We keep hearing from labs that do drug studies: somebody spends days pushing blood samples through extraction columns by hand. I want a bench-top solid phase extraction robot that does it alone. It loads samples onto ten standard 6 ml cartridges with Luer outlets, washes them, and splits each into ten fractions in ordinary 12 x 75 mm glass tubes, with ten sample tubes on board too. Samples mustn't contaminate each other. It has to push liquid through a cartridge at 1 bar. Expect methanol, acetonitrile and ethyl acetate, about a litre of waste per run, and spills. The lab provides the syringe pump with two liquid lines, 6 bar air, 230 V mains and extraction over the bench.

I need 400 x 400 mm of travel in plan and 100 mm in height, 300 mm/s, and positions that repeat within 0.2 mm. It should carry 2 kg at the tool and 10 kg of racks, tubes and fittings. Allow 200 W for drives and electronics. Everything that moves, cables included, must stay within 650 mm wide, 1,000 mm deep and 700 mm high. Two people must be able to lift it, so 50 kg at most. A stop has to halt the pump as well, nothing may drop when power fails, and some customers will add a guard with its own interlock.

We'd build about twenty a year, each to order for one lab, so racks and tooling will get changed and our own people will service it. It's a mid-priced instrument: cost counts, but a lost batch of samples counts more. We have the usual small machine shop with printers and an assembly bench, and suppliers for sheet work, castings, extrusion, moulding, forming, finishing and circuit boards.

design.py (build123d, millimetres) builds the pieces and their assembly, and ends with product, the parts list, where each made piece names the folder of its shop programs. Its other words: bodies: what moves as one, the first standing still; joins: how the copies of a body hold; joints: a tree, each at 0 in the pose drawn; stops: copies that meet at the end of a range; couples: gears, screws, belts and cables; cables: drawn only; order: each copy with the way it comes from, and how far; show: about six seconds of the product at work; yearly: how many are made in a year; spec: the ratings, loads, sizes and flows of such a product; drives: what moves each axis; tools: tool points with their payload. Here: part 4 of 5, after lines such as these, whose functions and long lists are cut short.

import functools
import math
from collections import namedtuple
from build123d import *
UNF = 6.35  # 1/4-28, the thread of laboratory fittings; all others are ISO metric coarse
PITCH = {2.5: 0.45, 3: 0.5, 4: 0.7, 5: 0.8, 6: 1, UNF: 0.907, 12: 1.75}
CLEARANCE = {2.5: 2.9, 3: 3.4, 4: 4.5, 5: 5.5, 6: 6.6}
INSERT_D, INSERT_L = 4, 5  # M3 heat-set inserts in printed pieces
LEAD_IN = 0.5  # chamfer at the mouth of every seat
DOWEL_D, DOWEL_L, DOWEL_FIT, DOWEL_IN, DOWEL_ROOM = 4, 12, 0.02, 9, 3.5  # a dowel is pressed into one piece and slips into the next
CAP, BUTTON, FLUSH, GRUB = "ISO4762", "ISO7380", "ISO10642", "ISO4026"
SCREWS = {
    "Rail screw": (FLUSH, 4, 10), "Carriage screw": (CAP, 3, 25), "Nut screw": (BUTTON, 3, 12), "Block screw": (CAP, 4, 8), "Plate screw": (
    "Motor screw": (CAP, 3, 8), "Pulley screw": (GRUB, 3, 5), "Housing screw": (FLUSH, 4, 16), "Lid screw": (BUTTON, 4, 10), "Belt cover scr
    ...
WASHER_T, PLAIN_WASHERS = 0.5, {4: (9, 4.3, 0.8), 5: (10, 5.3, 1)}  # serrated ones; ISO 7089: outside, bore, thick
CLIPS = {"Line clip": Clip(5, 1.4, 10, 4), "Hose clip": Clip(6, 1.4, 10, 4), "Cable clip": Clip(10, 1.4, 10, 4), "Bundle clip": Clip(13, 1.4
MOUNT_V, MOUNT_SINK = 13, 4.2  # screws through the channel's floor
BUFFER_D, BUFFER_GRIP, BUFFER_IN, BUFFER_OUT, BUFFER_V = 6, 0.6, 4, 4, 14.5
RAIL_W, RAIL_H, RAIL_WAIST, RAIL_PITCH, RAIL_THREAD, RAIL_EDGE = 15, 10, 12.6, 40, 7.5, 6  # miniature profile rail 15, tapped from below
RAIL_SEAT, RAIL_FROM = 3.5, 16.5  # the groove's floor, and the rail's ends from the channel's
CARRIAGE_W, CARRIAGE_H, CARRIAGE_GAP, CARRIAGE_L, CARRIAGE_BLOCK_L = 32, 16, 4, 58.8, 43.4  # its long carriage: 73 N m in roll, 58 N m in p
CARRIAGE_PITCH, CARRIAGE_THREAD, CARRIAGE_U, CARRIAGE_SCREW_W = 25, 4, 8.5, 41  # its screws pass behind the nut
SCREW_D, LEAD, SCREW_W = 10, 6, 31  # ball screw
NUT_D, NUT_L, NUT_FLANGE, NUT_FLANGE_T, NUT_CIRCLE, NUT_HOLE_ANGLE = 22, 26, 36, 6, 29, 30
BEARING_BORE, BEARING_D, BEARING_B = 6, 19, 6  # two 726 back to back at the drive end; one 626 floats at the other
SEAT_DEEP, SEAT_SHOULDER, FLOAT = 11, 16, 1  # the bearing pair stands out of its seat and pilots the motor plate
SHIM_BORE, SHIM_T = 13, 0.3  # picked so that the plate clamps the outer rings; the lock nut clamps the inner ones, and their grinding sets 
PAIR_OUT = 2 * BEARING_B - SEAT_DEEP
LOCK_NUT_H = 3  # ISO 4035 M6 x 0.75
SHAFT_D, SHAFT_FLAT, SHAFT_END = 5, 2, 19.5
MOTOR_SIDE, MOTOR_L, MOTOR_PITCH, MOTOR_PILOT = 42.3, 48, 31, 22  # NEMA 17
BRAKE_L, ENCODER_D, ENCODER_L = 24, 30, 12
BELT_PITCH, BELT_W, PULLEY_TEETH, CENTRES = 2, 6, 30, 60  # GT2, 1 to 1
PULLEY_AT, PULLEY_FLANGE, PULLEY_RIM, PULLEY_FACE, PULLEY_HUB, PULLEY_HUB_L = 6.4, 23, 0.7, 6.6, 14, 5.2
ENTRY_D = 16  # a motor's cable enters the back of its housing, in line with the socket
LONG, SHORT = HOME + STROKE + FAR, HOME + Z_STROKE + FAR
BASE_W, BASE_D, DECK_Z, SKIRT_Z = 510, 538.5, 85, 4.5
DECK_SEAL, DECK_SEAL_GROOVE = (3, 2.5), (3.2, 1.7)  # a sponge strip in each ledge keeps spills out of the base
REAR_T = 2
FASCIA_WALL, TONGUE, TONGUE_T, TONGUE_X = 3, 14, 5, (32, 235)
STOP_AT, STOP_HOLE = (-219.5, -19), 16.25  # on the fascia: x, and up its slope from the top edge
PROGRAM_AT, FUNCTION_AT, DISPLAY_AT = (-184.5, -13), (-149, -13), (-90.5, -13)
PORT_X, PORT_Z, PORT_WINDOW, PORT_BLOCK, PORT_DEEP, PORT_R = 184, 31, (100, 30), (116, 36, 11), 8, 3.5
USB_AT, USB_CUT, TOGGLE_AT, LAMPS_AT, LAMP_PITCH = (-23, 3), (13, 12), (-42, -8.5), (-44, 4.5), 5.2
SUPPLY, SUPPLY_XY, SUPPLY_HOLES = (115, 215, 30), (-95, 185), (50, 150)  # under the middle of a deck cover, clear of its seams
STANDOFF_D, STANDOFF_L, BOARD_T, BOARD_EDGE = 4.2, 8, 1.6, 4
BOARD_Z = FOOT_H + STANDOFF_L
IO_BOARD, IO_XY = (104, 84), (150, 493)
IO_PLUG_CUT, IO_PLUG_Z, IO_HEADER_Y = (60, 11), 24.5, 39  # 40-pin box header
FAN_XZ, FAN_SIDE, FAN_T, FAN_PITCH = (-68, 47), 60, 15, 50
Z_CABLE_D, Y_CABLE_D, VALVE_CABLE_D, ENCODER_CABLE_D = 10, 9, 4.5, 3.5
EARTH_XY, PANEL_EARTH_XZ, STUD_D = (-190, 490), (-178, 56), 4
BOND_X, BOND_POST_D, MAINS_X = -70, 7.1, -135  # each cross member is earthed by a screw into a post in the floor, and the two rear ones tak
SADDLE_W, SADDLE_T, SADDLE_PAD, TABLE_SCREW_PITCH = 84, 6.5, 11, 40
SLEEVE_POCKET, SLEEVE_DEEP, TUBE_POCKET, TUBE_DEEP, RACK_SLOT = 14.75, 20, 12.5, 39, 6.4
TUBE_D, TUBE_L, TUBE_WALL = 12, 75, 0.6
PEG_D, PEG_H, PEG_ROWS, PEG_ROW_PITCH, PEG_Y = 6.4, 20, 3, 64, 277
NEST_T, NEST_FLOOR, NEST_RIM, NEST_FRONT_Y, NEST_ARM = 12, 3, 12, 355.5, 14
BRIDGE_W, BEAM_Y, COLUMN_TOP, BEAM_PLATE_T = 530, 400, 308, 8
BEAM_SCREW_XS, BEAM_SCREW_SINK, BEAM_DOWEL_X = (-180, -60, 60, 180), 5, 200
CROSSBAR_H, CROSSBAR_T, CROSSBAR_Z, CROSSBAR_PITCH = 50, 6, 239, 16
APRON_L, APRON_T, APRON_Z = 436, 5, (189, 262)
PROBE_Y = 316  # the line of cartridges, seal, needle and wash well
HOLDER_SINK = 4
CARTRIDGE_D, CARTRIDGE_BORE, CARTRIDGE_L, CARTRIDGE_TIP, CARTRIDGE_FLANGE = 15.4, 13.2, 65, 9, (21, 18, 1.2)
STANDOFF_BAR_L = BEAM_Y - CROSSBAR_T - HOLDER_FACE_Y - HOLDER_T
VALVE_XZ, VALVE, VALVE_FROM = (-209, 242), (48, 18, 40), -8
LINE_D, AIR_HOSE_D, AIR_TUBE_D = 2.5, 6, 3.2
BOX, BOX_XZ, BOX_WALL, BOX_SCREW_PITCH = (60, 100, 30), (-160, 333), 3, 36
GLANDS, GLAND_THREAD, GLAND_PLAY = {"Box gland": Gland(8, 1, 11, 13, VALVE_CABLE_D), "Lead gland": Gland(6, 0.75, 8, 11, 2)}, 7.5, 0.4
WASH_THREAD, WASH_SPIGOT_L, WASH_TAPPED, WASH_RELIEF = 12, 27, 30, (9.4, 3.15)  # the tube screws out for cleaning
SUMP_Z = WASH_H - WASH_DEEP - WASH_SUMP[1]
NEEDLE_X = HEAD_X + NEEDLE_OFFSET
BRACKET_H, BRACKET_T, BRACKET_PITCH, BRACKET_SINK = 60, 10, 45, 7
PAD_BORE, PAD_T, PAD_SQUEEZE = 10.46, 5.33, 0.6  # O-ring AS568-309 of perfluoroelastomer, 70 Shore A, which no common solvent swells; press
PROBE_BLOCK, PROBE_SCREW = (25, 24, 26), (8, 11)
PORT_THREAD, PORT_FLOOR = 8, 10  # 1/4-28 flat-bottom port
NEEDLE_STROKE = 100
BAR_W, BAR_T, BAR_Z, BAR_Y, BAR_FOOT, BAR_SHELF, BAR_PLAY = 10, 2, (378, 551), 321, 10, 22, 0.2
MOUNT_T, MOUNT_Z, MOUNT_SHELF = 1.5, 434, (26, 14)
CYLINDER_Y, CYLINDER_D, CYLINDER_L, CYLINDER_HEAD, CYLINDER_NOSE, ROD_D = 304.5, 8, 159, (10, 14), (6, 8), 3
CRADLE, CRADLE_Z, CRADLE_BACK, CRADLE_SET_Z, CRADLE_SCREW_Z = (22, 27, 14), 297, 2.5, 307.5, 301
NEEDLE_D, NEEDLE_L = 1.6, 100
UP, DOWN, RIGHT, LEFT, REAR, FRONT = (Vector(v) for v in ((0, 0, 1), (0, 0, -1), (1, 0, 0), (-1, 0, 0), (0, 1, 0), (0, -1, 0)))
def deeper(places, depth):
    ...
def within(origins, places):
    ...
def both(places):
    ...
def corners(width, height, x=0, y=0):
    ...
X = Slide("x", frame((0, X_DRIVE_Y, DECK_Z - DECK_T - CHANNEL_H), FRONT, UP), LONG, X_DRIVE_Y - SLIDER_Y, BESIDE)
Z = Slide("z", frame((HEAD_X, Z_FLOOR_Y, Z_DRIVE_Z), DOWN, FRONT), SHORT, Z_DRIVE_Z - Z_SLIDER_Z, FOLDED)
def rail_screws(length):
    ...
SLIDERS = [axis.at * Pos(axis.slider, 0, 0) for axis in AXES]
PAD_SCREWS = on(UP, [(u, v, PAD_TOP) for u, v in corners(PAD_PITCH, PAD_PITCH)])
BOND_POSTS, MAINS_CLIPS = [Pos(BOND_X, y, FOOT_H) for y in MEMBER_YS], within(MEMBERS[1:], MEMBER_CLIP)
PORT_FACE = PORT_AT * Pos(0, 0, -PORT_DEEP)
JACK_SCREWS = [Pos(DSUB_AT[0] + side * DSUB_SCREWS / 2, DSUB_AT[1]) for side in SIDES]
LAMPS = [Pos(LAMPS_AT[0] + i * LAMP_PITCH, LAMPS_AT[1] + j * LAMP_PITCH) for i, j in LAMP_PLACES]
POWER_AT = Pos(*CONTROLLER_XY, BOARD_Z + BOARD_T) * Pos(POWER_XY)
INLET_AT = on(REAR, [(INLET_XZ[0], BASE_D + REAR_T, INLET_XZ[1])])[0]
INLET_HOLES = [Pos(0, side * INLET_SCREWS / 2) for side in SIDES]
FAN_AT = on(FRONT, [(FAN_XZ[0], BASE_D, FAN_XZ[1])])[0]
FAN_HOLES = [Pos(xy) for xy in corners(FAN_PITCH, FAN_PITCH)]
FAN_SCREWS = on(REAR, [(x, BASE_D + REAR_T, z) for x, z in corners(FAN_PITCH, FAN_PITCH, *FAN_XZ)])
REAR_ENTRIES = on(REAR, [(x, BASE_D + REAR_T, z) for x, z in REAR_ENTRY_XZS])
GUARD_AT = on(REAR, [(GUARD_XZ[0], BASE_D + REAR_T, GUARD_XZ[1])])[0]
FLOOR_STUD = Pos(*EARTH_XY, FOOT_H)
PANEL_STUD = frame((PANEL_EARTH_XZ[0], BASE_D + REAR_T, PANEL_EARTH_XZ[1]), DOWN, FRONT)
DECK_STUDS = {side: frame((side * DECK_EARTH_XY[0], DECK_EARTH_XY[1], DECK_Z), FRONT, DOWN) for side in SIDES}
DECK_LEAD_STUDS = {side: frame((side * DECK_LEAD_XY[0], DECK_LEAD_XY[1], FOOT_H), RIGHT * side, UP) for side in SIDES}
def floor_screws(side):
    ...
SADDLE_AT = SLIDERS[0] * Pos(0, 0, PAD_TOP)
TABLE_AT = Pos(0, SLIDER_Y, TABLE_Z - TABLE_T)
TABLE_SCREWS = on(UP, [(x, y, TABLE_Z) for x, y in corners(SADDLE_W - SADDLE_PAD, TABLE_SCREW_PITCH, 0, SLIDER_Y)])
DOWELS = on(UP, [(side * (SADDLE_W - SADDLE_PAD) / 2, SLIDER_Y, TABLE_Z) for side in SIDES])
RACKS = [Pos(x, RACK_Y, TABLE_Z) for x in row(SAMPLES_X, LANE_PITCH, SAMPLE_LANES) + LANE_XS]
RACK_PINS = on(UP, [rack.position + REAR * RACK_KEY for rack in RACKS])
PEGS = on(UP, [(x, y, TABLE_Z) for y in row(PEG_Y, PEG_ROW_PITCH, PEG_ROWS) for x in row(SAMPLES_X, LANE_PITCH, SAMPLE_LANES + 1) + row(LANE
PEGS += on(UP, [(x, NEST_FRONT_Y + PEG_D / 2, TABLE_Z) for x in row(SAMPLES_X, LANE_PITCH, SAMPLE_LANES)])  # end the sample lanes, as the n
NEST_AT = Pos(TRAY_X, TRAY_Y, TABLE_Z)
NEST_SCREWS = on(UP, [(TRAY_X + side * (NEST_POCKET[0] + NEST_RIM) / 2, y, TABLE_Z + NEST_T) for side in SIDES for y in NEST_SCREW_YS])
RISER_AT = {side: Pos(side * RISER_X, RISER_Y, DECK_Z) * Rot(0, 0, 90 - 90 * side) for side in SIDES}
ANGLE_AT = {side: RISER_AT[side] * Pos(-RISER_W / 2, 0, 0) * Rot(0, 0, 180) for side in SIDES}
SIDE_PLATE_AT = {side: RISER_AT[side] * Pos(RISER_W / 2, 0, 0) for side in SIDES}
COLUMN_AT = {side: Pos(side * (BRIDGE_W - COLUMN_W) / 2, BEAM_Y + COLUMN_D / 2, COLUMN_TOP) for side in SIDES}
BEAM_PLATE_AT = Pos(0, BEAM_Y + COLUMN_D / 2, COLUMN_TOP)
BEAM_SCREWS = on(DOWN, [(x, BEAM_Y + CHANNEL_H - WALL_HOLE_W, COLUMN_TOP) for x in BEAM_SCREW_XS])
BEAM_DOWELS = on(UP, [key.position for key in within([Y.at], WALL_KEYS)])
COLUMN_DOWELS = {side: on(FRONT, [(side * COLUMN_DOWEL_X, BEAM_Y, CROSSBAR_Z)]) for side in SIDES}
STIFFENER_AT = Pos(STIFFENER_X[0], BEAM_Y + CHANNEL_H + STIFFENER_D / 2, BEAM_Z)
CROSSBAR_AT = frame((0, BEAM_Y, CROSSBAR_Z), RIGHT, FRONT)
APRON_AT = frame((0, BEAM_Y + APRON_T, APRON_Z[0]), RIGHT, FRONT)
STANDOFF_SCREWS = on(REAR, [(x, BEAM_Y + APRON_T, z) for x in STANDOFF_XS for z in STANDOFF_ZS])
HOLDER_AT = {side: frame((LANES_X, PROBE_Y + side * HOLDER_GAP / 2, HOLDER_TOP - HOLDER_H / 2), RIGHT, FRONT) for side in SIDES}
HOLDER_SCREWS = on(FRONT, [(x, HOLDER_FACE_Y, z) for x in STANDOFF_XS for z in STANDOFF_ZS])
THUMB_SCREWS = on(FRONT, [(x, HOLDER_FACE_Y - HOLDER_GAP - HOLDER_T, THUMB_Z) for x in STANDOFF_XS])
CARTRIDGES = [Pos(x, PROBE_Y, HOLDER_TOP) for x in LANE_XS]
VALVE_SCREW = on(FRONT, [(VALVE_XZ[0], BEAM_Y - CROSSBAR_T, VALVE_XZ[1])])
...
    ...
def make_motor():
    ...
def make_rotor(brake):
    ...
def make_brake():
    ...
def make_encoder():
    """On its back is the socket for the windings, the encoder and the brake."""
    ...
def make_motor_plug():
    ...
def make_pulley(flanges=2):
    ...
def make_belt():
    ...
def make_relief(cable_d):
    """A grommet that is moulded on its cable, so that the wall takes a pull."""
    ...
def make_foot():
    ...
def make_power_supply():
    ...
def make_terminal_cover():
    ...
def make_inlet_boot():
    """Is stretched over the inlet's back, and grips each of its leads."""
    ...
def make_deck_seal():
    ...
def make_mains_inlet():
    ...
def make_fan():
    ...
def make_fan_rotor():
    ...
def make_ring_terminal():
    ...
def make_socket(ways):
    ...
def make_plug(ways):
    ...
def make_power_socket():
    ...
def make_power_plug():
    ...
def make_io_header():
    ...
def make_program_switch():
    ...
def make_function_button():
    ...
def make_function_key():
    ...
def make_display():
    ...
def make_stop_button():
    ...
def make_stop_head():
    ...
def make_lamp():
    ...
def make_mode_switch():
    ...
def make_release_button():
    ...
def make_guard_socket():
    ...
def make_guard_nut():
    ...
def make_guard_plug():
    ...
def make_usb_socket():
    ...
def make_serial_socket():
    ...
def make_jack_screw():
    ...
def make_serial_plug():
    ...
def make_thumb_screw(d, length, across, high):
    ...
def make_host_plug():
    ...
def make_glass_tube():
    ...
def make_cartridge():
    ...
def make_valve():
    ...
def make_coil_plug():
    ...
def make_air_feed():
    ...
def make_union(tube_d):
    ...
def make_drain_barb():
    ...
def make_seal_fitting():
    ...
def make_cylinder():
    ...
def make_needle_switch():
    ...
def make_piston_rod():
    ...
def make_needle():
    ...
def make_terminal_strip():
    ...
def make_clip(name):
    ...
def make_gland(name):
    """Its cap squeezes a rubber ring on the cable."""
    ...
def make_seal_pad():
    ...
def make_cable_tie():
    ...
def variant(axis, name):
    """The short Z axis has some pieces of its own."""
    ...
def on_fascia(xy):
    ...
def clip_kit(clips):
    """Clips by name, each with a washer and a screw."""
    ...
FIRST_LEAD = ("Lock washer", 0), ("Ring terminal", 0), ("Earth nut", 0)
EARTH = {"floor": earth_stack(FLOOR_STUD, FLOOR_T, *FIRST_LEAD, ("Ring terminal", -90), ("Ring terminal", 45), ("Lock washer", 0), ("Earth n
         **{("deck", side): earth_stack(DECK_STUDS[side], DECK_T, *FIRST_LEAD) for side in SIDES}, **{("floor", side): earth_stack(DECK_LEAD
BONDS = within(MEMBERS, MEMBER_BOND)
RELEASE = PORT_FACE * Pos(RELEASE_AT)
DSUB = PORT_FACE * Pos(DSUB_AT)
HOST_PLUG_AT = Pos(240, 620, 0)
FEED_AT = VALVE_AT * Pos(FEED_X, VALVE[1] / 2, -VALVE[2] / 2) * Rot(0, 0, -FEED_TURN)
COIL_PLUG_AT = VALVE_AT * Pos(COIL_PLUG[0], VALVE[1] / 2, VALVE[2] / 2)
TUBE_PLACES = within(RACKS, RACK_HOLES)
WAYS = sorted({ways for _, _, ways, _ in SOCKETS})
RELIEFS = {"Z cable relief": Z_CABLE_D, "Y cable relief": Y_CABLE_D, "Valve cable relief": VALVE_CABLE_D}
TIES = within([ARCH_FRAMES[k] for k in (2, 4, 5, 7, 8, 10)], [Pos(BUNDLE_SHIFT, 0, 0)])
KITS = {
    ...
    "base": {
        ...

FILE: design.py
        "Power socket": [POWER_AT], "Power plug": [POWER_AT], "IO header": [Pos(IO_XY[0], IO_XY[1] + IO_HEADER_Y, BOARD_Z + BOARD_T)], "Floor stud": [FLOOR_STUD], "Panel stud": [PANEL_STUD, *DECK_STUDS.values(), *DECK_LEAD_STUDS.values()],
        **{name: [at for stack in EARTH.values() for layer, at in stack if layer == name] for name, _ in FIRST_LEAD},
        "Mains inlet": [INLET_AT], "Inlet boot": [INLET_AT], "Inlet screw": within([INLET_AT * Pos(0, 0, INLET_T)], INLET_HOLES), "Inlet nut": within([INLET_AT * Pos(0, 0, -REAR_T) * Rot(0, 180, 0)], INLET_HOLES),
        "Fan": [FAN_AT], "Fan rotor": [FAN_AT], "Fan screw": FAN_SCREWS, "Fan nut": within([FAN_AT * Pos(0, 0, FAN_T)], FAN_HOLES),
        **{name: [at] for name, at in zip(RELIEFS, REAR_ENTRIES)}, "Stop button": [on_fascia(STOP_AT)], "Stop head": [on_fascia(STOP_AT)], "Stop nut": [on_fascia(STOP_AT) * Pos(0, 0, -FASCIA_WALL - 4)],
        "Program switch": [on_fascia(PROGRAM_AT)], "Function button": [on_fascia(FUNCTION_AT)], "Function key": [on_fascia(FUNCTION_AT)], "Display": [on_fascia(DISPLAY_AT)],
        "Lamp": within([PORT_FACE], LAMPS[:-1]), "Green lamp": [PORT_FACE * LAMPS[-1]], "Mode switch": [PORT_FACE * Pos(TOGGLE_AT)], "Mode switch nut": [PORT_FACE * Pos(TOGGLE_AT)],

        "USB socket": [PORT_FACE * Pos(USB_AT)], "Serial socket": [DSUB], "Jack screw": within([PORT_FACE * Pos(0, 0, DSUB_FLANGE[2])], JACK_SCREWS), "Serial plug": [DSUB],
        "Plug screw": within([PORT_FACE * Pos(0, 0, DSUB_FLANGE[2] + JACK_H + 5)], JACK_SCREWS), "Host plug": [HOST_PLUG_AT],
        "Release button": [RELEASE], "Release button nut": [RELEASE * Pos(0, 0, PORT_DEEP - PORT_BLOCK[2] - LOCK_NUT_H) * Rot(0, 0, 90)],
        "Guard socket": [GUARD_AT], "Guard socket nut": deeper([GUARD_AT], REAR_T + GUARD_NUT_H), "Guard plug": deeper([GUARD_AT], M12_THREAD - GUARD_FLANGE[1]),
    },
    "bonds": {"Bond post": BOND_POSTS, "Lock washer": both(floor_screws) + BONDS, "Bond screw": deeper(BONDS, -WASHER_T)},
    "base clips": clip_kit({"Hose clip": MAINS_CLIPS}),
    "bridge clips": clip_kit({"Cable clip": FIN_CLIPS[:1], "Bundle clip": FIN_CLIPS[1:], "Line clip": APRON_LINE_CLIPS + [*COLUMN_LINE_CLIPS.values()], "Hose clip": APRON_HOSE_CLIPS + [COLUMN_HOSE_CLIP]}),
    "head clips": clip_kit({"Cable clip": ARM_CLIPS[:1], "Bundle clip": ARM_CLIPS[1:], "Line clip": [HOUSING_LINE_CLIP], "Hose clip": [HOUSING_HOSE_CLIP]}),
    "bridge": {
        "Riser": [*RISER_AT.values()], "Foot angle": [*ANGLE_AT.values()], "Side plate": [*SIDE_PLATE_AT.values()], "Angle screw": both(angle_screws), "Upright screw": both(upright_screws),
        "Side plate screw": both(side_plate_screws), "Riser screw": both(riser_screws), "Left column": [COLUMN_AT[-1]], "Right column": [COLUMN_AT[1]], "Column screw": both(column_screws),
        "Dowel": deeper(both(COLUMN_DOWELS.get), DOWEL_IN) + deeper(BEAM_DOWELS, BEAM_PLATE_T), "Beam plate": [BEAM_PLATE_AT], "Beam screw": deeper(BEAM_SCREWS, BEAM_SCREW_SINK),
        "Beam stiffener": [STIFFENER_AT], "Crossbar": [CROSSBAR_AT], "Crossbar screw": both(crossbar_screws),
        "Apron": [APRON_AT], "Standoff": deeper(STANDOFF_SCREWS, APRON_T + CROSSBAR_T + STANDOFF_BAR_L), "Standoff screw": STANDOFF_SCREWS, "Holder back": [HOLDER_AT[1]], "Holder front": [HOLDER_AT[-1]],
        "Holder screw": deeper(HOLDER_SCREWS, HOLDER_SINK), "Thumb screw": THUMB_SCREWS, "Cartridge": CARTRIDGES, "Sorbent bed": deeper(CARTRIDGES, CARTRIDGE_L - 1),
        "Valve": [VALVE_AT], "Coil plug": [COIL_PLUG_AT], "Valve screw": VALVE_SCREW, "Air feed": [FEED_AT], "Line union": UNIONS[:2], "Air union": UNIONS[2:],
        "Junction box": [BOX_AT], "Box screw": BOX_SCREWS, "Box lid": [BOX_AT * Pos(0, 0, BOX[2])], "Box lid screw": within([BOX_AT], BOX_LID_SCREWS), "Terminal strip": [BOX_AT * TERMINAL_AT],
        "Insert": within([BOX_AT], deeper(BOX_LID_SCREWS, BOX_WALL) + [TERMINAL_AT]),
        "Terminal screw": [BOX_AT * TERMINAL_AT * Pos(0, 0, TERMINAL_SEAT)], "Cable bracket": [FIN_AT], "Bracket screw": FIN_SCREWS, "Cable tie": TIES[:3],
        **{name: within([BOX_AT], places) for name, places in zip(GLANDS, (BOX_ENTRIES, BOX_SIDE))},
        **{f"{name} nut": within([BOX_AT], deeper(places, BOX_WALL + NUTS[gland.thread][1])) for (name, gland), places in zip(GLANDS.items(), (BOX_ENTRIES, BOX_SIDE))},
        "Wash plate": [WASH_PLATE_AT], "Wash plate screw": WASH_SCREWS, "Wash cup": [WASH_AT], "Wash cup screw": WASH_CUP_SCREWS,
        "Wash tube": [WASH_AT * Pos(0, 0, SUMP_Z - WASH_SPIGOT_L)], "Drain barb": within([WASH_AT], DRAIN_AT),
    },
    "table": {
        "Saddle": [SADDLE_AT], "Pad screw": deeper(within(SLIDERS[:1], PAD_SCREWS), MOUNT_SINK - SADDLE_T), "Dowel": deeper(DOWELS, DOWEL_L + 1), "Table": [TABLE_AT], "Table screw": TABLE_SCREWS,
        "Peg": PEGS, "Peg screw": deeper(PEGS, -PEG_H), "Tray nest": [NEST_AT], "Nest screw": NEST_SCREWS, "Waste tray": [NEST_AT * Pos(0, 0, NEST_FLOOR)],
        "Rack pin": RACK_PINS, "Rack": RACKS, "Tube holder": deeper(TUBE_PLACES, SLEEVE_DEEP), "Glass tube": deeper(TUBE_PLACES, TUBE_DEEP),
    },
    "head": {"Head bracket": [BRACKET_AT], "Dowel": deeper(BRACKET_DOWELS, DOWEL_IN), "Pad screw": deeper(BRACKET_SCREWS, BRACKET_SINK), "Cable tie": TIES[3:]},
    "tool": {
        "Tool plate": [TOOL_AT], "Tool screw": TOOL_SCREWS, "Flush tool screw": FLUSH_TOOL_SCREWS, "Probe block": [PROBE_AT], "Probe block screw": PROBE_SCREWS, "Seal pad": [PROBE_AT],
        "Seal fitting": [PROBE_AT * Pos(0, 0, PROBE_BLOCK[2])], "Bar guide": [GUIDE_AT], "Guide cap": [GUIDE_CAP_AT], "Guide screw": GUIDE_SCREWS, "Cylinder mount": [MOUNT_AT],
        "Cylinder": [CYLINDER_AT], "Needle switch": [CYLINDER_AT], "Cylinder nut": [CYLINDER_AT * Pos(0, 0, MOUNT_T)], "Cradle": [CRADLE_AT], "Cradle screw": CRADLE_SCREWS,
        "Cradle set screw": deeper(CRADLE_SET_SCREWS, (CRADLE[0] - CYLINDER_D) / 2 - SCREWS["Cradle set screw"][2]),
    },
    "needle": {
        "Needle bar": [BAR_AT], "Needle": [Pos(NEEDLE_X, PROBE_Y, BAR_Z[0])], "Needle nut": [Pos(NEEDLE_X, PROBE_Y, BAR_Z[0] - NUTS[3][1])], "Piston rod": [CYLINDER_AT],
        "Rod nut": [Pos(NEEDLE_X, CYLINDER_Y, BAR_Z[1] - BAR_T - NUTS[3][1])], "Dome nut": [Pos(NEEDLE_X, CYLINDER_Y, BAR_Z[1])],
    },
}

PLACES, COPIES, STANDS = {}, {}, {}
for kit_name, kit in KITS.items():
    for piece_name, piece_places in kit.items():
        before = len(PLACES.setdefault(piece_name, []))
        PLACES[piece_name] += piece_places
        COPIES[kit_name, piece_name] = [f"{piece_name}-{before + k + 1}" for k in range(len(piece_places))]
        STANDS.update(zip(COPIES[kit_name, piece_name], piece_places))


@functools.cache
def built(make, *sizes):
    return make(*sizes)


if __name__ == "__main__":
    assembly = Compound(children=[
        *[at * built(make_channel) for at in PLACES["Channel"]],  # Channel
        *[at * built(make_rail, LONG) for at in PLACES["Rail"]],  # Rail
        *[at * built(make_screw, "Rail screw") for at in PLACES["Rail screw"]],  # Rail screw
        *[at * built(make_cover_strip) for at in PLACES["Cover strip"]],  # Cover strip
        *[at * built(make_bearing_block) for at in PLACES["Bearing block"]],  # Bearing block
        *[at * built(make_sleeve, BUFFER_D + BUFFER_GRIP, 0, BUFFER_IN + BUFFER_OUT) for at in PLACES["Buffer"]],  # Buffer
        *[at * built(make_screw, "Block screw") for at in PLACES["Block screw"]],  # Block screw
        *[at * built(make_outer_ring) for at in PLACES["Thrust outer ring"]],  # Thrust outer ring
        *[at * built(make_outer_ring) for at in PLACES["Bearing outer ring"]],  # Bearing outer ring
        *[at * built(make_sleeve, BEARING_D - 0.1, SHIM_BORE, SHIM_T) for at in PLACES["Shim"]],  # Shim
        *[at * built(make_x_motor_plate) for at in PLACES["X motor plate"]],  # X motor plate
        *[at * built(make_screw, "Plate screw") for at in PLACES["Plate screw"]],  # Plate screw
        *[at * built(make_motor) for at in PLACES["Motor"]],  # Motor
        *[at * built(make_encoder) for at in PLACES["Encoder"]],  # Encoder
        *[at * built(make_motor_plug) for at in PLACES["Motor plug"]],  # Motor plug
        *[at * built(make_screw, "Motor screw") for at in PLACES["Motor screw"]],  # Motor screw
        *[at * built(make_belt) for at in PLACES["Belt"]],  # Belt
        *[at * built(make_screw, "Channel screw") for at in PLACES["Channel screw"]],  # Channel screw
        *[at * built(make_sleeve, HEADS[CAP][4][0], PLAIN_WASHERS[4][1], WASHER_T) for at in PLACES["Channel washer"]],  # Channel washer
        *[at * built(make_screw, "Carriage stop") for at in PLACES["Carriage stop"]],  # Carriage stop
        *[at * built(make_slider) for at in PLACES["Slider"]],  # Slider
        *[at * built(make_carriage) for at in PLACES["Carriage"]],  # Carriage
        *[at * built(make_screw, "Carriage screw") for at in PLACES["Carriage screw"]],  # Carriage screw
        *[at * built(make_ball_nut) for at in PLACES["Ball nut"]],  # Ball nut
        *[at * built(make_screw, "Nut screw") for at in PLACES["Nut screw"]],  # Nut screw
        *[at * built(make_ball_screw, LONG) for at in PLACES["Ball screw"]],  # Ball screw
        *[at * built(make_sleeve, BEARING_RING, BEARING_BORE, BEARING_B) for at in PLACES["Thrust inner ring"]],  # Thrust inner ring
        *[at * built(make_sleeve, BEARING_RING, BEARING_BORE, BEARING_B) for at in PLACES["Bearing inner ring"]],  # Bearing inner ring
        *[at * built(make_nut, 6) for at in PLACES["Lock nut"]],  # Lock nut
        *[at * built(make_pulley) for at in PLACES["Pulley"]],  # Pulley
        *[at * built(make_pulley, 1) for at in PLACES["Motor pulley"]],  # Motor pulley
        *[at * built(make_screw, "Pulley screw") for at in PLACES["Pulley screw"]],  # Pulley screw
        *[at * built(make_rotor, 0) for at in PLACES["Rotor"]],  # Rotor
        *[at * built(make_sleeve, DISC_D, SHAFT_D, 1) for at in PLACES["Encoder disc"]],  # Encoder disc
        *[at * built(make_motor_plate) for at in PLACES["Motor plate"]],  # Motor plate
        *[at * built(make_motor_housing) for at in PLACES["Motor housing"]],  # Motor housing
        *[at * built(make_screw, "Housing screw") for at in PLACES["Housing screw"]],  # Housing screw
        *[at * built(make_relief, Y_CABLE_D) for at in PLACES["Y cable relief"]],  # Y cable relief
        *[at * built(make_housing_lid) for at in PLACES["Housing lid"]],  # Housing lid
        *[at * built(make_screw, "Lid screw") for at in PLACES["Lid screw"]],  # Lid screw
        *[at * built(make_belt_cover) for at in PLACES["Belt cover"]],  # Belt cover
        *[at * built(make_screw, "Belt cover screw") for at in PLACES["Belt cover screw"]],  # Belt cover screw
        *[at * built(make_end_cover) for at in PLACES["End cover"]],  # End cover
        *[at * built(make_screw, "End cover screw") for at in PLACES["End cover screw"]],  # End cover screw
        *[at * built(make_screw, "Strip screw") for at in PLACES["Strip screw"]],  # Strip screw
        *[at * built(make_z_channel) for at in PLACES["Z channel"]],  # Z channel
        *[at * built(make_rail, SHORT) for at in PLACES["Z rail"]],  # Z rail
        *[at * built(make_carriage) for at in PLACES["Z carriage"]],  # Z carriage
        *[at * built(make_z_cover_strip) for at in PLACES["Z cover strip"]],  # Z cover strip
        *[at * built(make_motor) for at in PLACES["Z motor"]],  # Z motor
        *[at * built(make_encoder) for at in PLACES["Z encoder"]],  # Z encoder
        *[at * built(make_z_motor_housing) for at in PLACES["Z motor housing"]],  # Z motor housing
        *[at * built(make_z_housing_lid) for at in PLACES["Z housing lid"]],  # Z housing lid
        *[at * built(make_relief, Z_CABLE_D) for at in PLACES["Z cable relief"]],  # Z cable relief
        *[at * built(make_brake) for at in PLACES["Brake"]],  # Brake
        *[at * built(make_ball_nut) for at in PLACES["Z ball nut"]],  # Z ball nut
        *[at * built(make_ball_screw, SHORT) for at in PLACES["Z ball screw"]],  # Z ball screw
        *[at * built(make_rotor, BRAKE_L) for at in PLACES["Z rotor"]],  # Z rotor
        *[at * built(make_sleeve, DISC_D, SHAFT_D, 1) for at in PLACES["Z encoder disc"]],  # Z encoder disc
        *[at * built(make_sleeve, LINING_D, SHAFT_D, 3) for at in PLACES["Brake disc"]],  # Brake disc
        *[at * built(make_left_side) for at in PLACES["Left side"]],  # Left side
        *[at * built(make_right_side) for at in PLACES["Right side"]],  # Right side
        *[at * built(make_cross_member) for at in PLACES["Cross member"]],  # Cross member
        *[at * built(make_screw, "Member screw") for at in PLACES["Member screw"]],  # Member screw
        *[at * built(make_floor) for at in PLACES["Floor"]],  # Floor
        *[at * built(make_screw, "Floor screw") for at in PLACES["Floor screw"]],  # Floor screw
        *[at * built(make_foot) for at in PLACES["Foot"]],  # Foot
        *[at * built(make_screw, "Foot screw") for at in PLACES["Foot screw"]],  # Foot screw
        *[at * built(make_rear_panel) for at in PLACES["Rear panel"]],  # Rear panel
        *[at * built(make_screw, "Rear screw") for at in PLACES["Rear screw"]],  # Rear screw
        *[at * built(make_fascia) for at in PLACES["Fascia"]],  # Fascia
        *[at * built(make_screw, "Fascia screw") for at in PLACES["Fascia screw"]],  # Fascia screw
        *[at * built(make_left_fascia_cap) for at in PLACES["Left fascia cap"]],  # Left fascia cap
        *[at * built(make_right_fascia_cap) for at in PLACES["Right fascia cap"]],  # Right fascia cap
        *[at * built(make_screw, "Fascia cap screw") for at in PLACES["Fascia cap screw"]],  # Fascia cap screw
        *[at * built(make_insert) for at in PLACES["Insert"]],  # Insert
        *[at * built(make_front_panel) for at in PLACES["Front panel"]],  # Front panel
        *[at * built(make_screw, "Front screw") for at in PLACES["Front screw"]],  # Front screw
        *[at * built(make_port_block) for at in PLACES["Port block"]],  # Port block
        *[at * built(make_screw, "Port screw") for at in PLACES["Port screw"]],  # Port screw
        *[at * built(make_left_deck_cover) for at in PLACES["Left deck cover"]],  # Left deck cover
        *[at * built(make_right_deck_cover) for at in PLACES["Right deck cover"]],  # Right deck cover
        *[at * built(make_deck_seal) for at in PLACES["Deck seal"]],  # Deck seal
        *[at * built(make_kerb) for at in PLACES["Kerb"]],  # Kerb
        *[at * built(make_screw, "Deck screw") for at in PLACES["Deck screw"]],  # Deck screw
        *[at * built(make_cover_post) for at in PLACES["Cover post"]],  # Cover post
        *[at * built(make_screw, "Post screw") for at in PLACES["Post screw"]],  # Post screw
        *[at * built(make_x_cover) for at in PLACES["X cover"]],  # X cover
        *[at * built(make_screw, "X cover screw") for at in PLACES["X cover screw"]],  # X cover screw
        *[at * built(make_power_supply) for at in PLACES["Power supply"]],  # Power supply
        *[at * built(make_terminal_cover) for at in PLACES["Terminal cover"]],  # Terminal cover
        *[at * built(make_screw, "Supply screw") for at in PLACES["Supply screw"]],  # Supply screw
        *[at * built(make_sleeve, STANDOFF_D, 3, STANDOFF_L) for at in PLACES["Board standoff"]],  # Board standoff
        *[at * built(make_screw, "Board screw") for at in PLACES["Board screw"]],  # Board screw
        *[at * built(make_controller_board) for at in PLACES["Controller board"]],  # Controller board
        *[at * built(make_driver_board) for at in PLACES["Driver board"]],  # Driver board
        *[at * built(make_io_board) for at in PLACES["IO board"]],  # IO board
        *[at * built(make_socket, 2) for at in PLACES["Socket 2-way"]],  # Socket 2-way
        *[at * built(make_socket, 3) for at in PLACES["Socket 3-way"]],  # Socket 3-way
        *[at * built(make_socket, 4) for at in PLACES["Socket 4-way"]],  # Socket 4-way
        *[at * built(make_socket, 5) for at in PLACES["Socket 5-way"]],  # Socket 5-way
        *[at * built(make_socket, 6) for at in PLACES["Socket 6-way"]],  # Socket 6-way
        *[at * built(make_socket, 7) for at in PLACES["Socket 7-way"]],  # Socket 7-way
        *[at * built(make_socket, 8) for at in PLACES["Socket 8-way"]],  # Socket 8-way
        *[at * built(make_socket, 9) for at in PLACES["Socket 9-way"]],  # Socket 9-way
        *[at * built(make_socket, 10) for at in PLACES["Socket 10-way"]],  # Socket 10-way
        *[at * built(make_plug, 2) for at in PLACES["Plug 2-way"]],  # Plug 2-way
        *[at * built(make_plug, 3) for at in PLACES["Plug 3-way"]],  # Plug 3-way
        *[at * built(make_plug, 4) for at in PLACES["Plug 4-way"]],  # Plug 4-way
        *[at * built(make_plug, 5) for at in PLACES["Plug 5-way"]],  # Plug 5-way
        *[at * built(make_plug, 6) for at in PLACES["Plug 6-way"]],  # Plug 6-way
        *[at * built(make_plug, 7) for at in PLACES["Plug 7-way"]],  # Plug 7-way
        *[at * built(make_plug, 8) for at in PLACES["Plug 8-way"]],  # Plug 8-way
        *[at * built(make_plug, 9) for at in PLACES["Plug 9-way"]],  # Plug 9-way
        *[at * built(make_plug, 10) for at in PLACES["Plug 10-way"]],  # Plug 10-way
        *[at * built(make_power_socket) for at in PLACES["Power socket"]],  # Power socket
        *[at * built(make_power_plug) for at in PLACES["Power plug"]],  # Power plug
        *[at * built(make_io_header) for at in PLACES["IO header"]],  # IO header
        *[at * built(make_sleeve, STUD_D, 0, FLOOR_STUD_L) for at in PLACES["Floor stud"]],  # Floor stud
        *[at * built(make_sleeve, STUD_D, 0, PANEL_STUD_L) for at in PLACES["Panel stud"]],  # Panel stud
        *[at * built(make_lock_washer) for at in PLACES["Lock washer"]],  # Lock washer
        *[at * built(make_ring_terminal) for at in PLACES["Ring terminal"]],  # Ring terminal
        *[at * built(make_nut, 4) for at in PLACES["Earth nut"]],  # Earth nut
        *[at * built(make_sleeve, BOND_POST_D, 4, STANDOFF_L) for at in PLACES["Bond post"]],  # Bond post
        *[at * built(make_screw, "Bond screw") for at in PLACES["Bond screw"]],  # Bond screw
        *[at * built(make_mains_inlet) for at in PLACES["Mains inlet"]],  # Mains inlet
        *[at * built(make_inlet_boot) for at in PLACES["Inlet boot"]],  # Inlet boot
        *[at * built(make_screw, "Inlet screw") for at in PLACES["Inlet screw"]],  # Inlet screw
        *[at * built(make_nyloc, 3) for at in PLACES["Inlet nut"]],  # Inlet nut
        *[at * built(make_fan) for at in PLACES["Fan"]],  # Fan
        *[at * built(make_fan_rotor) for at in PLACES["Fan rotor"]],  # Fan rotor
        *[at * built(make_screw, "Fan screw") for at in PLACES["Fan screw"]],  # Fan screw
        *[at * built(make_nyloc, 4) for at in PLACES["Fan nut"]],  # Fan nut
        *[at * built(make_relief, VALVE_CABLE_D) for at in PLACES["Valve cable relief"]],  # Valve cable relief
        *[at * built(make_stop_button) for at in PLACES["Stop button"]],  # Stop button
        *[at * built(make_stop_head) for at in PLACES["Stop head"]],  # Stop head
        *[at * built(make_sleeve, 20, 16, 4) for at in PLACES["Stop nut"]],  # Stop nut
        *[at * built(make_program_switch) for at in PLACES["Program switch"]],  # Program switch
        *[at * built(make_function_button) for at in PLACES["Function button"]],  # Function button
        *[at * built(make_function_key) for at in PLACES["Function key"]],  # Function key
        *[at * built(make_display) for at in PLACES["Display"]],  # Display
        *[at * built(make_lamp) for at in PLACES["Lamp"]],  # Lamp
        *[at * built(make_lamp) for at in PLACES["Green lamp"]],  # Green lamp
        *[at * built(make_mode_switch) for at in PLACES["Mode switch"]],  # Mode switch
        *[at * built(make_nut, 6) for at in PLACES["Mode switch nut"]],  # Mode switch nut
        *[at * built(make_usb_socket) for at in PLACES["USB socket"]],  # USB socket
        *[at * built(make_serial_socket) for at in PLACES["Serial socket"]],  # Serial socket
        *[at * built(make_jack_screw) for at in PLACES["Jack screw"]],  # Jack screw
        *[at * built(make_serial_plug) for at in PLACES["Serial plug"]],  # Serial plug
        *[at * built(make_thumb_screw, 3, 8, 5, 12) for at in PLACES["Plug screw"]],  # Plug screw
        *[at * built(make_host_plug) for at in PLACES["Host plug"]],  # Host plug
        *[at * built(make_release_button) for at in PLACES["Release button"]],  # Release button
        *[at * built(make_nut, 6) for at in PLACES["Release button nut"]],  # Release button nut
        *[at * built(make_guard_socket) for at in PLACES["Guard socket"]],  # Guard socket
        *[at * built(make_guard_nut) for at in PLACES["Guard socket nut"]],  # Guard socket nut
        *[at * built(make_guard_plug) for at in PLACES["Guard plug"]],  # Guard plug
        *[at * built(make_riser) for at in PLACES["Riser"]],  # Riser
        *[at * built(make_foot_angle) for at in PLACES["Foot angle"]],  # Foot angle
        *[at * built(make_side_plate) for at in PLACES["Side plate"]],  # Side plate
        *[at * built(make_screw, "Angle screw") for at in PLACES["Angle screw"]],  # Angle screw
        *[at * built(make_screw, "Upright screw") for at in PLACES["Upright screw"]],  # Upright screw
        *[at * built(make_screw, "Side plate screw") for at in PLACES["Side plate screw"]],  # Side plate screw
        *[at * built(make_screw, "Riser screw") for at in PLACES["Riser screw"]],  # Riser screw
        *[at * built(make_left_column) for at in PLACES["Left column"]],  # Left column
        *[at * built(make_right_column) for at in PLACES["Right column"]],  # Right column
        *[at * built(make_screw, "Column screw") for at in PLACES["Column screw"]],  # Column screw
        *[at * built(make_beam_plate) for at in PLACES["Beam plate"]],  # Beam plate
        *[at * built(make_screw, "Beam screw") for at in PLACES["Beam screw"]],  # Beam screw
        *[at * built(make_beam_stiffener) for at in PLACES["Beam stiffener"]],  # Beam stiffener
        *[at * built(make_crossbar) for at in PLACES["Crossbar"]],  # Crossbar
        *[at * built(make_screw, "Crossbar screw") for at in PLACES["Crossbar screw"]],  # Crossbar screw
        *[at * built(make_apron) for at in PLACES["Apron"]],  # Apron
        *[at * built(make_standoff) for at in PLACES["Standoff"]],  # Standoff
        *[at * built(make_screw, "Standoff screw") for at in PLACES["Standoff screw"]],  # Standoff screw
        *[at * built(make_holder_back) for at in PLACES["Holder back"]],  # Holder back
        *[at * built(make_holder_front) for at in PLACES["Holder front"]],  # Holder front
        *[at * built(make_screw, "Holder screw") for at in PLACES["Holder screw"]],  # Holder screw
        *[at * built(make_thumb_screw, 4, THUMB_L, *THUMB_HEAD) for at in PLACES["Thumb screw"]],  # Thumb screw
        *[at * built(make_cartridge) for at in PLACES["Cartridge"]],  # Cartridge
        *[at * built(make_sleeve, CARTRIDGE_BORE, 0, SORBENT_H) for at in PLACES["Sorbent bed"]],  # Sorbent bed
        *[at * built(make_valve) for at in PLACES["Valve"]],  # Valve
        *[at * built(make_coil_plug) for at in PLACES["Coil plug"]],  # Coil plug
        *[at * built(make_screw, "Valve screw") for at in PLACES["Valve screw"]],  # Valve screw
        *[at * built(make_air_feed) for at in PLACES["Air feed"]],  # Air feed
        *[at * built(make_union, LINE_D) for at in PLACES["Line union"]],  # Line union
        *[at * built(make_union, AIR_HOSE_D) for at in PLACES["Air union"]],  # Air union
        *[at * built(make_junction_box) for at in PLACES["Junction box"]],  # Junction box
        *[at * built(make_screw, "Box screw") for at in PLACES["Box screw"]],  # Box screw
        *[at * built(make_box_lid) for at in PLACES["Box lid"]],  # Box lid
        *[at * built(make_screw, "Box lid screw") for at in PLACES["Box lid screw"]],  # Box lid screw
        *[at * built(make_terminal_strip) for at in PLACES["Terminal strip"]],  # Terminal strip
        *[at * built(make_screw, "Terminal screw") for at in PLACES["Terminal screw"]],  # Terminal screw

        *[at * built(make_gland, "Box gland") for at in PLACES["Box gland"]],  # Box gland
        *[at * built(make_nut, 8) for at in PLACES["Box gland nut"]],  # Box gland nut
        *[at * built(make_gland, "Lead gland") for at in PLACES["Lead gland"]],  # Lead gland
        *[at * built(make_nut, 6) for at in PLACES["Lead gland nut"]],  # Lead gland nut
        *[at * built(make_cable_bracket) for at in PLACES["Cable bracket"]],  # Cable bracket
        *[at * built(make_screw, "Bracket screw") for at in PLACES["Bracket screw"]],  # Bracket screw
        *[at * built(make_clip, "Cable clip") for at in PLACES["Cable clip"]],  # Cable clip
        *[at * built(make_clip, "Bundle clip") for at in PLACES["Bundle clip"]],  # Bundle clip
        *[at * built(make_clip, "Line clip") for at in PLACES["Line clip"]],  # Line clip
        *[at * built(make_clip, "Hose clip") for at in PLACES["Hose clip"]],  # Hose clip
        *[at * built(make_sleeve, *PLAIN_WASHERS[4]) for at in PLACES["Clip washer"]],  # Clip washer
        *[at * built(make_sleeve, *PLAIN_WASHERS[5]) for at in PLACES["Bundle clip washer"]],  # Bundle clip washer
        *[at * built(make_screw, "Bundle clip screw") for at in PLACES["Bundle clip screw"]],  # Bundle clip screw
        *[at * built(make_screw, "Clip screw") for at in PLACES["Clip screw"]],  # Clip screw
        *[at * built(make_cable_tie) for at in PLACES["Cable tie"]],  # Cable tie
        *[at * built(make_wash_plate) for at in PLACES["Wash plate"]],  # Wash plate
        *[at * built(make_screw, "Wash plate screw") for at in PLACES["Wash plate screw"]],  # Wash plate screw
        *[at * built(make_wash_cup) for at in PLACES["Wash cup"]],  # Wash cup
        *[at * built(make_screw, "Wash cup screw") for at in PLACES["Wash cup screw"]],  # Wash cup screw
        *[at * built(make_wash_tube) for at in PLACES["Wash tube"]],  # Wash tube
        *[at * built(make_drain_barb) for at in PLACES["Drain barb"]],  # Drain barb
        *[at * built(make_saddle) for at in PLACES["Saddle"]],  # Saddle
        *[at * built(make_screw, "Pad screw") for at in PLACES["Pad screw"]],  # Pad screw
        *[at * built(make_sleeve, DOWEL_D, 0, DOWEL_L) for at in PLACES["Dowel"]],  # Dowel
        *[at * built(make_table) for at in PLACES["Table"]],  # Table
        *[at * built(make_screw, "Table screw") for at in PLACES["Table screw"]],  # Table screw
        *[at * built(make_sleeve, PEG_D, CLEARANCE[3], PEG_H) for at in PLACES["Peg"]],  # Peg
        *[at * built(make_screw, "Peg screw") for at in PLACES["Peg screw"]],  # Peg screw
        *[at * built(make_tray_nest) for at in PLACES["Tray nest"]],  # Tray nest
        *[at * built(make_screw, "Nest screw") for at in PLACES["Nest screw"]],  # Nest screw
        *[at * built(make_waste_tray) for at in PLACES["Waste tray"]],  # Waste tray
        *[at * built(make_screw, "Rack pin") for at in PLACES["Rack pin"]],  # Rack pin
        *[at * built(make_rack) for at in PLACES["Rack"]],  # Rack
        *[at * built(make_tube_holder) for at in PLACES["Tube holder"]],  # Tube holder
        *[at * built(make_glass_tube) for at in PLACES["Glass tube"]],  # Glass tube
        *[at * built(make_head_bracket) for at in PLACES["Head bracket"]],  # Head bracket
        *[at * built(make_tool_plate) for at in PLACES["Tool plate"]],  # Tool plate
        *[at * built(make_screw, "Tool screw") for at in PLACES["Tool screw"]],  # Tool screw
        *[at * built(make_screw, "Flush tool screw") for at in PLACES["Flush tool screw"]],  # Flush tool screw
        *[at * built(make_probe_block) for at in PLACES["Probe block"]],  # Probe block
        *[at * built(make_screw, "Probe block screw") for at in PLACES["Probe block screw"]],  # Probe block screw
        *[at * built(make_seal_pad) for at in PLACES["Seal pad"]],  # Seal pad
        *[at * built(make_seal_fitting) for at in PLACES["Seal fitting"]],  # Seal fitting
        *[at * built(make_bar_guide) for at in PLACES["Bar guide"]],  # Bar guide
        *[at * built(make_guide_cap) for at in PLACES["Guide cap"]],  # Guide cap
        *[at * built(make_screw, "Guide screw") for at in PLACES["Guide screw"]],  # Guide screw
        *[at * built(make_cylinder_mount) for at in PLACES["Cylinder mount"]],  # Cylinder mount
        *[at * built(make_cylinder) for at in PLACES["Cylinder"]],  # Cylinder
        *[at * built(make_needle_switch) for at in PLACES["Needle switch"]],  # Needle switch
        *[at * built(make_nut, 6) for at in PLACES["Cylinder nut"]],  # Cylinder nut
        *[at * built(make_cradle) for at in PLACES["Cradle"]],  # Cradle
        *[at * built(make_screw, "Cradle screw") for at in PLACES["Cradle screw"]],  # Cradle screw
        *[at * built(make_screw, "Cradle set screw") for at in PLACES["Cradle set screw"]],  # Cradle set screw
        *[at * built(make_needle_bar) for at in PLACES["Needle bar"]],  # Needle bar
        *[at * built(make_needle) for at in PLACES["Needle"]],  # Needle
        *[at * built(make_nut, 3) for at in PLACES["Needle nut"]],  # Needle nut
        *[at * built(make_piston_rod) for at in PLACES["Piston rod"]],  # Piston rod
        *[at * built(make_nut, 3) for at in PLACES["Rod nut"]],  # Rod nut
        *[at * built(make_dome_nut) for at in PLACES["Dome nut"]],  # Dome nut
    ])


# ================================================================ pieces
EXTRUDED, BAR, SHEET, STEEL, STAINLESS, ACETAL = "aluminium 6063-T6", "aluminium 6061-T6", "aluminium 5052-H32", "steel DC01", "stainless steel 304", "acetal (POM)"
ANODISED, PANEL_PAINT, GREY, WHITE, BLACK = "anodised aluminium", "#66625f paint", "#a7a29c plastic", "white plastic", "black plastic"
MADE = {
    (EXTRUDED, ANODISED): ("Channel", "Z channel", "Motor housing", "Z motor housing", "Left side", "Right side", "Fascia", "Riser", "Left column", "Right column", "Beam stiffener"),
    (BAR, ANODISED): ("Slider", "Bearing block", "Motor plate", "X motor plate", "Cover post", "Saddle", "Table", "Foot angle", "Side plate", "Beam plate", "Crossbar",
                      "Standoff", "Holder back", "Holder front", "Head bracket", "Tool plate", "Kerb"),
    ("mild steel S235", "zinc steel"): ("Cross member",), (BAR, "black anodised"): ("Port block",),
    (SHEET, ANODISED): ("Left deck cover", "Right deck cover", "Apron", "Housing lid", "End cover", "X cover", "Cover strip", "Z cover strip"), (SHEET, "black anodised"): ("Wash plate",),
    (STEEL, "zinc steel"): ("Floor", "Rear panel", "Z housing lid", "Cable bracket"), (STEEL, PANEL_PAINT): ("Front panel",), (STAINLESS, "stainless steel"): ("Cylinder mount", "Needle bar"),
    ("stainless steel 316", "stainless steel"): ("Probe block",),
    (ACETAL, BLACK): ("Rack",), (ACETAL, WHITE): ("Tray nest", "Cradle", "Wash cup", "Wash tube"), (ACETAL, GREY): ("Bar guide", "Guide cap"),
    ("PA12", GREY): ("Belt cover", "Left fascia cap", "Right fascia cap", "Junction box", "Box lid"),
    ("PP", WHITE): ("Tube holder",), ("HDPE", "#d8cc14 plastic"): ("Waste tray",),
    ("FR4", "green plastic"): ("Controller board", "Driver board", "IO board"),
}
STANDARD = {
    **{name: f"{kind} M{d}x{length}" for name, (kind, d, length) in SCREWS.items()},
    "Bearing outer ring": "BEARING 626", "Bearing inner ring": "BEARING 626", "Lock nut": "ISO4035 M6x0.75", "Mode switch nut": "ISO4035 M6x0.75", "Cylinder nut": "ISO4035 M6x0.75",
    "Earth nut": "ISO4032 M4", "Rod nut": "ISO4032 M3", "Needle nut": "ISO4032 M3", "Dome nut": "DIN1587 M3",
    "Inlet nut": "ISO10511 M3", "Fan nut": "ISO10511 M4", "Floor stud": f"STUD M4x{FLOOR_STUD_L}", "Panel stud": f"STUD M4x{PANEL_STUD_L}",
    "Board standoff": f"STANDOFF M3x{STANDOFF_L}", "Dowel": f"ISO2338 {DOWEL_D}x{DOWEL_L}", "Insert": f"INSERT M3x{INSERT_L}", "Bond post": f"STANDOFF M4x{STANDOFF_L}",
    "Clip washer": "ISO7089 M4", "Bundle clip washer": "ISO7089 M5", "Release button nut": "ISO4035 M6x0.75", **{f"{name} nut": f"ISO4035 M{gland.thread}x{gland.pitch}" for name, gland in GLANDS.items()},
}


def xyz(vector):
    return [round(value, 4) for value in Vector(vector)]


def thread(male, d, start, end, pitch=None):
    along = [(0, 0, point) if isinstance(point, (int, float)) else point for point in (start, end)]
    return {"male": male, "d": d, "pitch": pitch or PITCH[d], "from": xyz(along[0]), "to": xyz(along[1])}


def bought(name, material, finish, grams, *threads, **more):
    return {"bought": name, "material": material, "finish": finish, "grams": grams, **({"threads": list(threads)} if threads else {}), **more}


def ball_screw_unit(axis, grams):
    name, far = f"ball screw and nut {SCREW_D} x {LEAD}, C10, {axis.length + SHAFT_END - FLOAT / 2:g} long, ends machined, journals k5", SEAT_DEEP - FLOAT - axis.length
    threads = thread(True, SCREW_D, far, -SEAT_DEEP, LEAD), thread(True, 6, PAIR_OUT - LEAD_IN, PULLEY_AT - FLOAT, 0.75), thread(True, 6, far - BEARING_B + LEAD_IN, FLOAT / 2 - axis.length, 0.75)
    return {variant(axis, "Ball screw"): bought(name, "bearing steel", "bright steel", grams, *threads),
            variant(axis, "Ball nut"): bought(name, "bearing steel", "bright steel", 75, thread(False, SCREW_D, NUT_FLANGE_T - NUT_L, NUT_FLANGE_T, LEAD))}


def guide_unit(axis):
    length = axis.length - 2 * RAIL_FROM
    name = f"profile rail and carriage miniature 15, long, {length:g} long, 6.37 kN, rail tapped M4 from below"
    rail_holes = [thread(False, 4, at.position, at.position + UP * RAIL_THREAD) for at in rail_screws(axis.length)]
    holes = [thread(False, 3, (*xy, CARRIAGE_H), (*xy, CARRIAGE_H - CARRIAGE_THREAD)) for xy in corners(CARRIAGE_PITCH, CARRIAGE_PITCH)]
    return {variant(axis, "Rail"): bought(name, "bearing steel", "ground steel", round(1.06 * length), *rail_holes), variant(axis, "Carriage"): bought(name, "bearing steel", "ground steel", 92, *holes)}


def motor_unit(axis):
    name = "closed-loop stepper motor NEMA 17, 42 x 48, 0.48 N m, 2.5 A, 1.8 mH, encoder 800 counts with index and RS-422 line driver" + (", spring-applied brake 24 V 0.5 N m" if axis is Z else "")
    holes = [thread(False, 3, (*xy, 0), (*xy, -MOTOR_THREAD)) for xy in corners(MOTOR_PITCH, MOTOR_PITCH)]
    unit = {"Motor": bought(name, "laminated steel", "black paint", 265, *holes), "Rotor": bought(name, "laminated steel", "ground steel", 105),
            "Encoder": bought(name, "pa6", BLACK, 14), "Encoder disc": bought(name, STAINLESS, "stainless steel", 2)}
    if axis is Z:
        unit |= {"Brake": bought(name, "mild steel", "zinc steel", 190), "Brake disc": bought(name, "phenolic", "brown plastic", 8)}
    return {variant(axis, piece): entry for piece, entry in unit.items()}


STOP, FUNCTION, FAN = "emergency stop button 16 mm, 29 mm head, one-piece body, twist release, 2 NC, 3 A", "snap-in push button 24 V 1 A, square, green", "axial fan 60 x 60 x 15, 24 V 2 W"
VALVE_NAME, SPE = "pneumatic solenoid valve 5/2, single solenoid with spring return, two leads, 24 V DC 1 W, push-in ports 3.2 mm, exhaust throttles, with plug", "solid phase extraction cartridge 6 ml, Luer outlet"
CYLINDER = f"round air cylinder {CYLINDER_BORE} x {NEEDLE_STROKE}, double-acting, 13 N at 6 bar, magnetic piston, with band-mounted reed switch 24 V 50 mA"
SUPPLY_NAME = "switching supply in a vented case, with terminal cover, 110-240 V to 24 V 200 W, 8.8 A, with overload and overvoltage protection"
GUARD = "M12 panel socket, A-coded, 8 contacts, front mount M16 x 1.5, with its nut, 30 V 2 A"
THRUST_PAIR = f"angular contact ball bearing 726, {BEARING_BORE} x {BEARING_D} x {BEARING_B}, sealed, matched back to back, light preload"
BOUGHT = {
    **guide_unit(X), **guide_unit(Z), **ball_screw_unit(X, 300), **ball_screw_unit(Z, 120), **motor_unit(X), **motor_unit(Z),
    "Thrust outer ring": bought(THRUST_PAIR, "bearing steel", "bright steel", 5.8), "Thrust inner ring": bought(THRUST_PAIR, "bearing steel", "bright steel", 2.4),
    "Motor plug": bought("keyed, latching crimp plug 16-way, 3 A", "pa6", WHITE, 1),
    "Buffer": bought(f"polyurethane buffer {BUFFER_D + BUFFER_GRIP:g} x {BUFFER_IN + BUFFER_OUT}", "rubber", "black rubber", 0.3),
    "Shim": bought(f"shim ring DIN 988, {SHIM_BORE} x {BEARING_D} x {SHIM_T}", "steel", "bright steel", 0.35),
    "Lock washer": bought("serrated lock washer DIN 6798 A 4.3", "spring steel", "zinc steel", 0.14),
    "Channel washer": bought("serrated safety washer for M4 cap screws, 4.3 x 7 x 0.5", "spring steel", "zinc steel", 0.1),
    **{name: bought(f"timing pulley GT2, {PULLEY_TEETH} teeth, 6 mm belt, bore 5, {flanges}", "aluminium 6061", "aluminium", grams, thread(False, 3, PULLEY_SCREW[0].position, deeper(PULLEY_SCREW, 4.5)[0].position))
       for name, flanges, grams in (("Pulley", "two flanges", 7), ("Motor pulley", "one flange", 6.6))},
    "Belt": bought("timing belt round-tooth 2 mm, 6 wide, endless, 180 long, 90 teeth", "rubber", "black rubber", 1.4),
    **{name: bought(f"strain relief grommet, moulded on a {d:g} mm cable, for a {ENTRY_D} mm hole in a {REAR_T} mm wall", "rubber", "black rubber", 0.8) for name, d in RELIEFS.items()},
    "Foot": bought("rubber foot 38 x 10 with steel washer, screw hole M5, 30 kg", "rubber", "black rubber", 14),
    "Power supply": bought(SUPPLY_NAME, "aluminium", "aluminium", 660, *[thread(False, 4, (*xy, 0), (*xy, 4)) for xy in corners(*SUPPLY_HOLES)]), "Terminal cover": bought(SUPPLY_NAME, "pc", "clear", 5),
    "Inlet boot": bought("insulating boot for a fused, switched C14 inlet", "rubber", "black rubber", 16),
    "Deck seal": bought(f"self-adhesive closed-cell sponge strip {DECK_SEAL[0]} x {DECK_SEAL[1]}, cut to {BASE_D}", "foam", "black rubber", 0.8),
    **{f"Power {half}": bought("keyed connector JST VH 2-way, 10 A, header and crimp housing", "pa6", WHITE, 0.6) for half in ("socket", "plug")},
    **{f"{half} {n}-way": bought(f"keyed connector JST XH {n}-way, 3 A, header and crimp housing", "pa6", WHITE, 0.1 * n) for half in ("Socket", "Plug") for n in WAYS},
    "IO header": bought("keyed box header 40-pin, 2.54, right-angled", "pbt", BLACK, 7), "Ring terminal": bought("crimp ring terminal M4, 0.5-1.5 mm2", "copper, tinned", "tin", 0.6),
    "Mains inlet": bought("IEC appliance inlet with switch and 4 A fuse, C14, 10 A 250 V, screwed", "pa6", BLACK, 30),
    "Fan": bought(FAN, "pbt", BLACK, 24), "Fan rotor": bought(FAN, "pbt", "dark grey plastic", 17),
    "Stop button": bought(STOP, "pa6", BLACK, 9, thread(True, 16, -10, -0.5, 1)), "Stop head": bought(STOP, "pa6", "#c4161c plastic", 6), "Stop nut": bought(STOP, "pa6", "grey plastic", 1.5, thread(False, 16, 0, 4, 1)),
    "Program switch": bought("snap-in push-wheel switch, two digits, BCD with diodes, 5 V", "pa6", BLACK, 5),
    "Function button": bought(FUNCTION, "pa6", BLACK, 4), "Function key": bought(FUNCTION, "pc", "#8fd07a plastic", 0.5),
    "Display": bought("snap-in LED display, four digits and four lamps, I2C, 5 V", "pc", "#2a1414 plastic", 8),
    "Lamp": bought("barbed press-in indicator 3 mm, LED 2 V 10 mA, smoked", "pc", "dark grey plastic", 0.2), "Green lamp": bought("barbed press-in indicator 3 mm, LED 2 V 10 mA, green", "pc", "green plastic", 0.2),
    "Mode switch": bought("miniature toggle switch on-on, 28 V 3 A, bush M6 x 0.75", "brass", "nickel", 5, thread(True, 6, PORT_DEEP - PORT_BLOCK[2], 5, 0.75)),
    "Release button": bought("miniature push button, momentary, 1 NO, 28 V 1 A, front mount, bush M6 x 0.75", "brass", BLACK, 2.5, thread(True, 6, 0, -RELEASE_BUSH, 0.75)),
    "Guard socket": bought(GUARD, "brass, nickel plated", "nickel", 21, thread(True, GUARD_THREAD[0], 0, -GUARD_THREAD[2], GUARD_THREAD[1]), thread(False, 12, GUARD_FLANGE[1], GUARD_FLANGE[1] - M12_DEEP, 1)),
    "Guard socket nut": bought(GUARD, "brass, nickel plated", "nickel", 2.8, thread(False, GUARD_THREAD[0], 0, GUARD_NUT_H, GUARD_THREAD[1])),
    "Guard plug": bought("M12 cable plug, A-coded, 8 contacts, straight, 30 V 2 A", "pa66", BLACK, 23, thread(True, 12, 0, M12_THREAD, 1)),
    "USB socket": bought("snap-in USB type B socket, 5 V", "pa6", "light grey plastic", 4),
    "Serial socket": bought("D-sub socket 25-pin, solder cups", "steel", "nickel", 11), "Serial plug": bought("D-sub plug 25-pin in a metal hood", "zinc", "nickel", 55),
    "Jack screw": bought("D-sub jack screw M3", "brass", "nickel", 0.9, thread(True, 3, 0, -4), thread(False, 3, JACK_H, 1)),
    "Plug screw": bought("D-sub thumb screw M3 x 8", "brass", "nickel", 2.3, thread(True, 3, -4, -8)), "Host plug": bought("D-sub plug 9-pin, moulded", "pvc", BLACK, 22),
    "Thumb screw": bought(f"thumb screw M4 x {THUMB_L}, head 11", STAINLESS, "stainless steel", 8, thread(True, 4, 0, -THUMB_L)),
    "Cartridge": bought(SPE, "pp", "#e8e6e0 plastic", 3.2), "Sorbent bed": bought(SPE, "silica", WHITE, 1),
    "Valve": bought(VALVE_NAME, "aluminium", "dark grey paint", 85, thread(False, 6, (0, 0, 0), (0, VALVE_THREAD, 0)), thread(False, 6, *[(FEED_X, VALVE[1] / 2, z - VALVE[2] / 2) for z in (0, 7)])),
    "Coil plug": bought(VALVE_NAME, "pa6", "yellow plastic", 1), "Air feed": bought("long elbow M6 with check valve, 6 mm hose, 10 bar", "brass", "brass", 42, thread(True, 6, 0, 5)),
    **{name: bought(f"push-in union for {d:g} mm tube, with M4 foot, 10 bar", "peek", "light grey plastic", 4, thread(True, 4, 0, -UNION_FOOT)) for name, d in (("Line union", LINE_D), ("Air union", AIR_HOSE_D))},
    "Terminal strip": bought("screw terminal block, six poles, one fixing hole, 250 V 10 A", "pa6", WHITE, 12),
    **{name: bought(f"nylon P-clip {clip.bore} mm, {clip.wide} wide, M{clip.screw}, black", "pa6", BLACK, grams, flexible=True) for (name, clip), grams in zip(CLIPS.items(), (0.6, 0.65, 0.85, 1.4))},
    **{name: bought(f"miniature cable gland M{gland.thread} x {gland.pitch}, for {gland.cable} mm cable", "brass, nickel plated", "nickel", grams, thread(True, gland.thread, 0, -GLAND_THREAD, gland.pitch))
       for (name, gland), grams in zip(GLANDS.items(), (8, 4.5))},
    "Cable tie": bought("cable tie 2.5 x 100, nylon, 80 N", "pa66", "light grey plastic", 0.3, flexible=True),
    "Drain barb": bought("hose barb fitting 1/4-28, long thread, hose 4 mm, straight", "pp", WHITE, 0.7, thread(True, UNF, 0, -DRAIN_THREAD)),  # sealed with PTFE tape
    "Peg": bought(f"round spacer M3 x {PEG_H}, outside {PEG_D}, nylon", "pa6", WHITE, 0.5), "Glass tube": bought(f"test tube {TUBE_D} x {TUBE_L}", "glass", "clear", 3.7),
    "Seal pad": bought(f"O-ring AS568-309, {PAD_BORE} x {PAD_T}, FFKM 70 Shore A", "rubber FFKM", "black rubber", 2.2),
    "Seal fitting": bought(f"flangeless tube fitting 1/4-28, flat-bottom, {LINE_D} mm tube", "peek", BLACK, 1.3, thread(True, UNF, 0, 1.5 - PORT_THREAD)),
    "Cylinder": bought(CYLINDER, STAINLESS, "stainless steel", 38, thread(True, 6, 0, CYLINDER_NOSE[1], 0.75)), "Piston rod": bought(CYLINDER, STAINLESS, "chrome", 8, thread(True, 3, ROD_TOP - 10, ROD_TOP)),
    "Needle switch": bought(CYLINDER, "pa6", "light grey plastic", 0.5),
    "Needle": bought(f"sampling needle {NEEDLE_D} x {NEEDLE_L}, M3 hub with ferrule for {LINE_D} mm tube", "stainless steel 316", "stainless steel", 3, thread(True, 3, BAR_T - NEEDLE_THREAD, BAR_T)),
}
PIECES = {
    **{name: {"folder": name.lower().replace(" ", "_"), "material": material, "finish": finish} for (material, finish), names in MADE.items() for name in names},
    **{name: {"bought": standard, **({"finish": "stainless steel"} if name in (*SCREWS, "Needle nut", "Rod nut", "Dome nut") else {})} for name, standard in STANDARD.items()}, **BOUGHT,
}
PIECES["Wash tube"]["threads"] = [thread(True, WASH_THREAD, 0, WASH_SPIGOT_L - WASH_RELIEF[1])]
PIECES["Wash cup"]["threads"] = [thread(False, WASH_THREAD, SUMP_Z, SUMP_Z - WASH_TAPPED)]
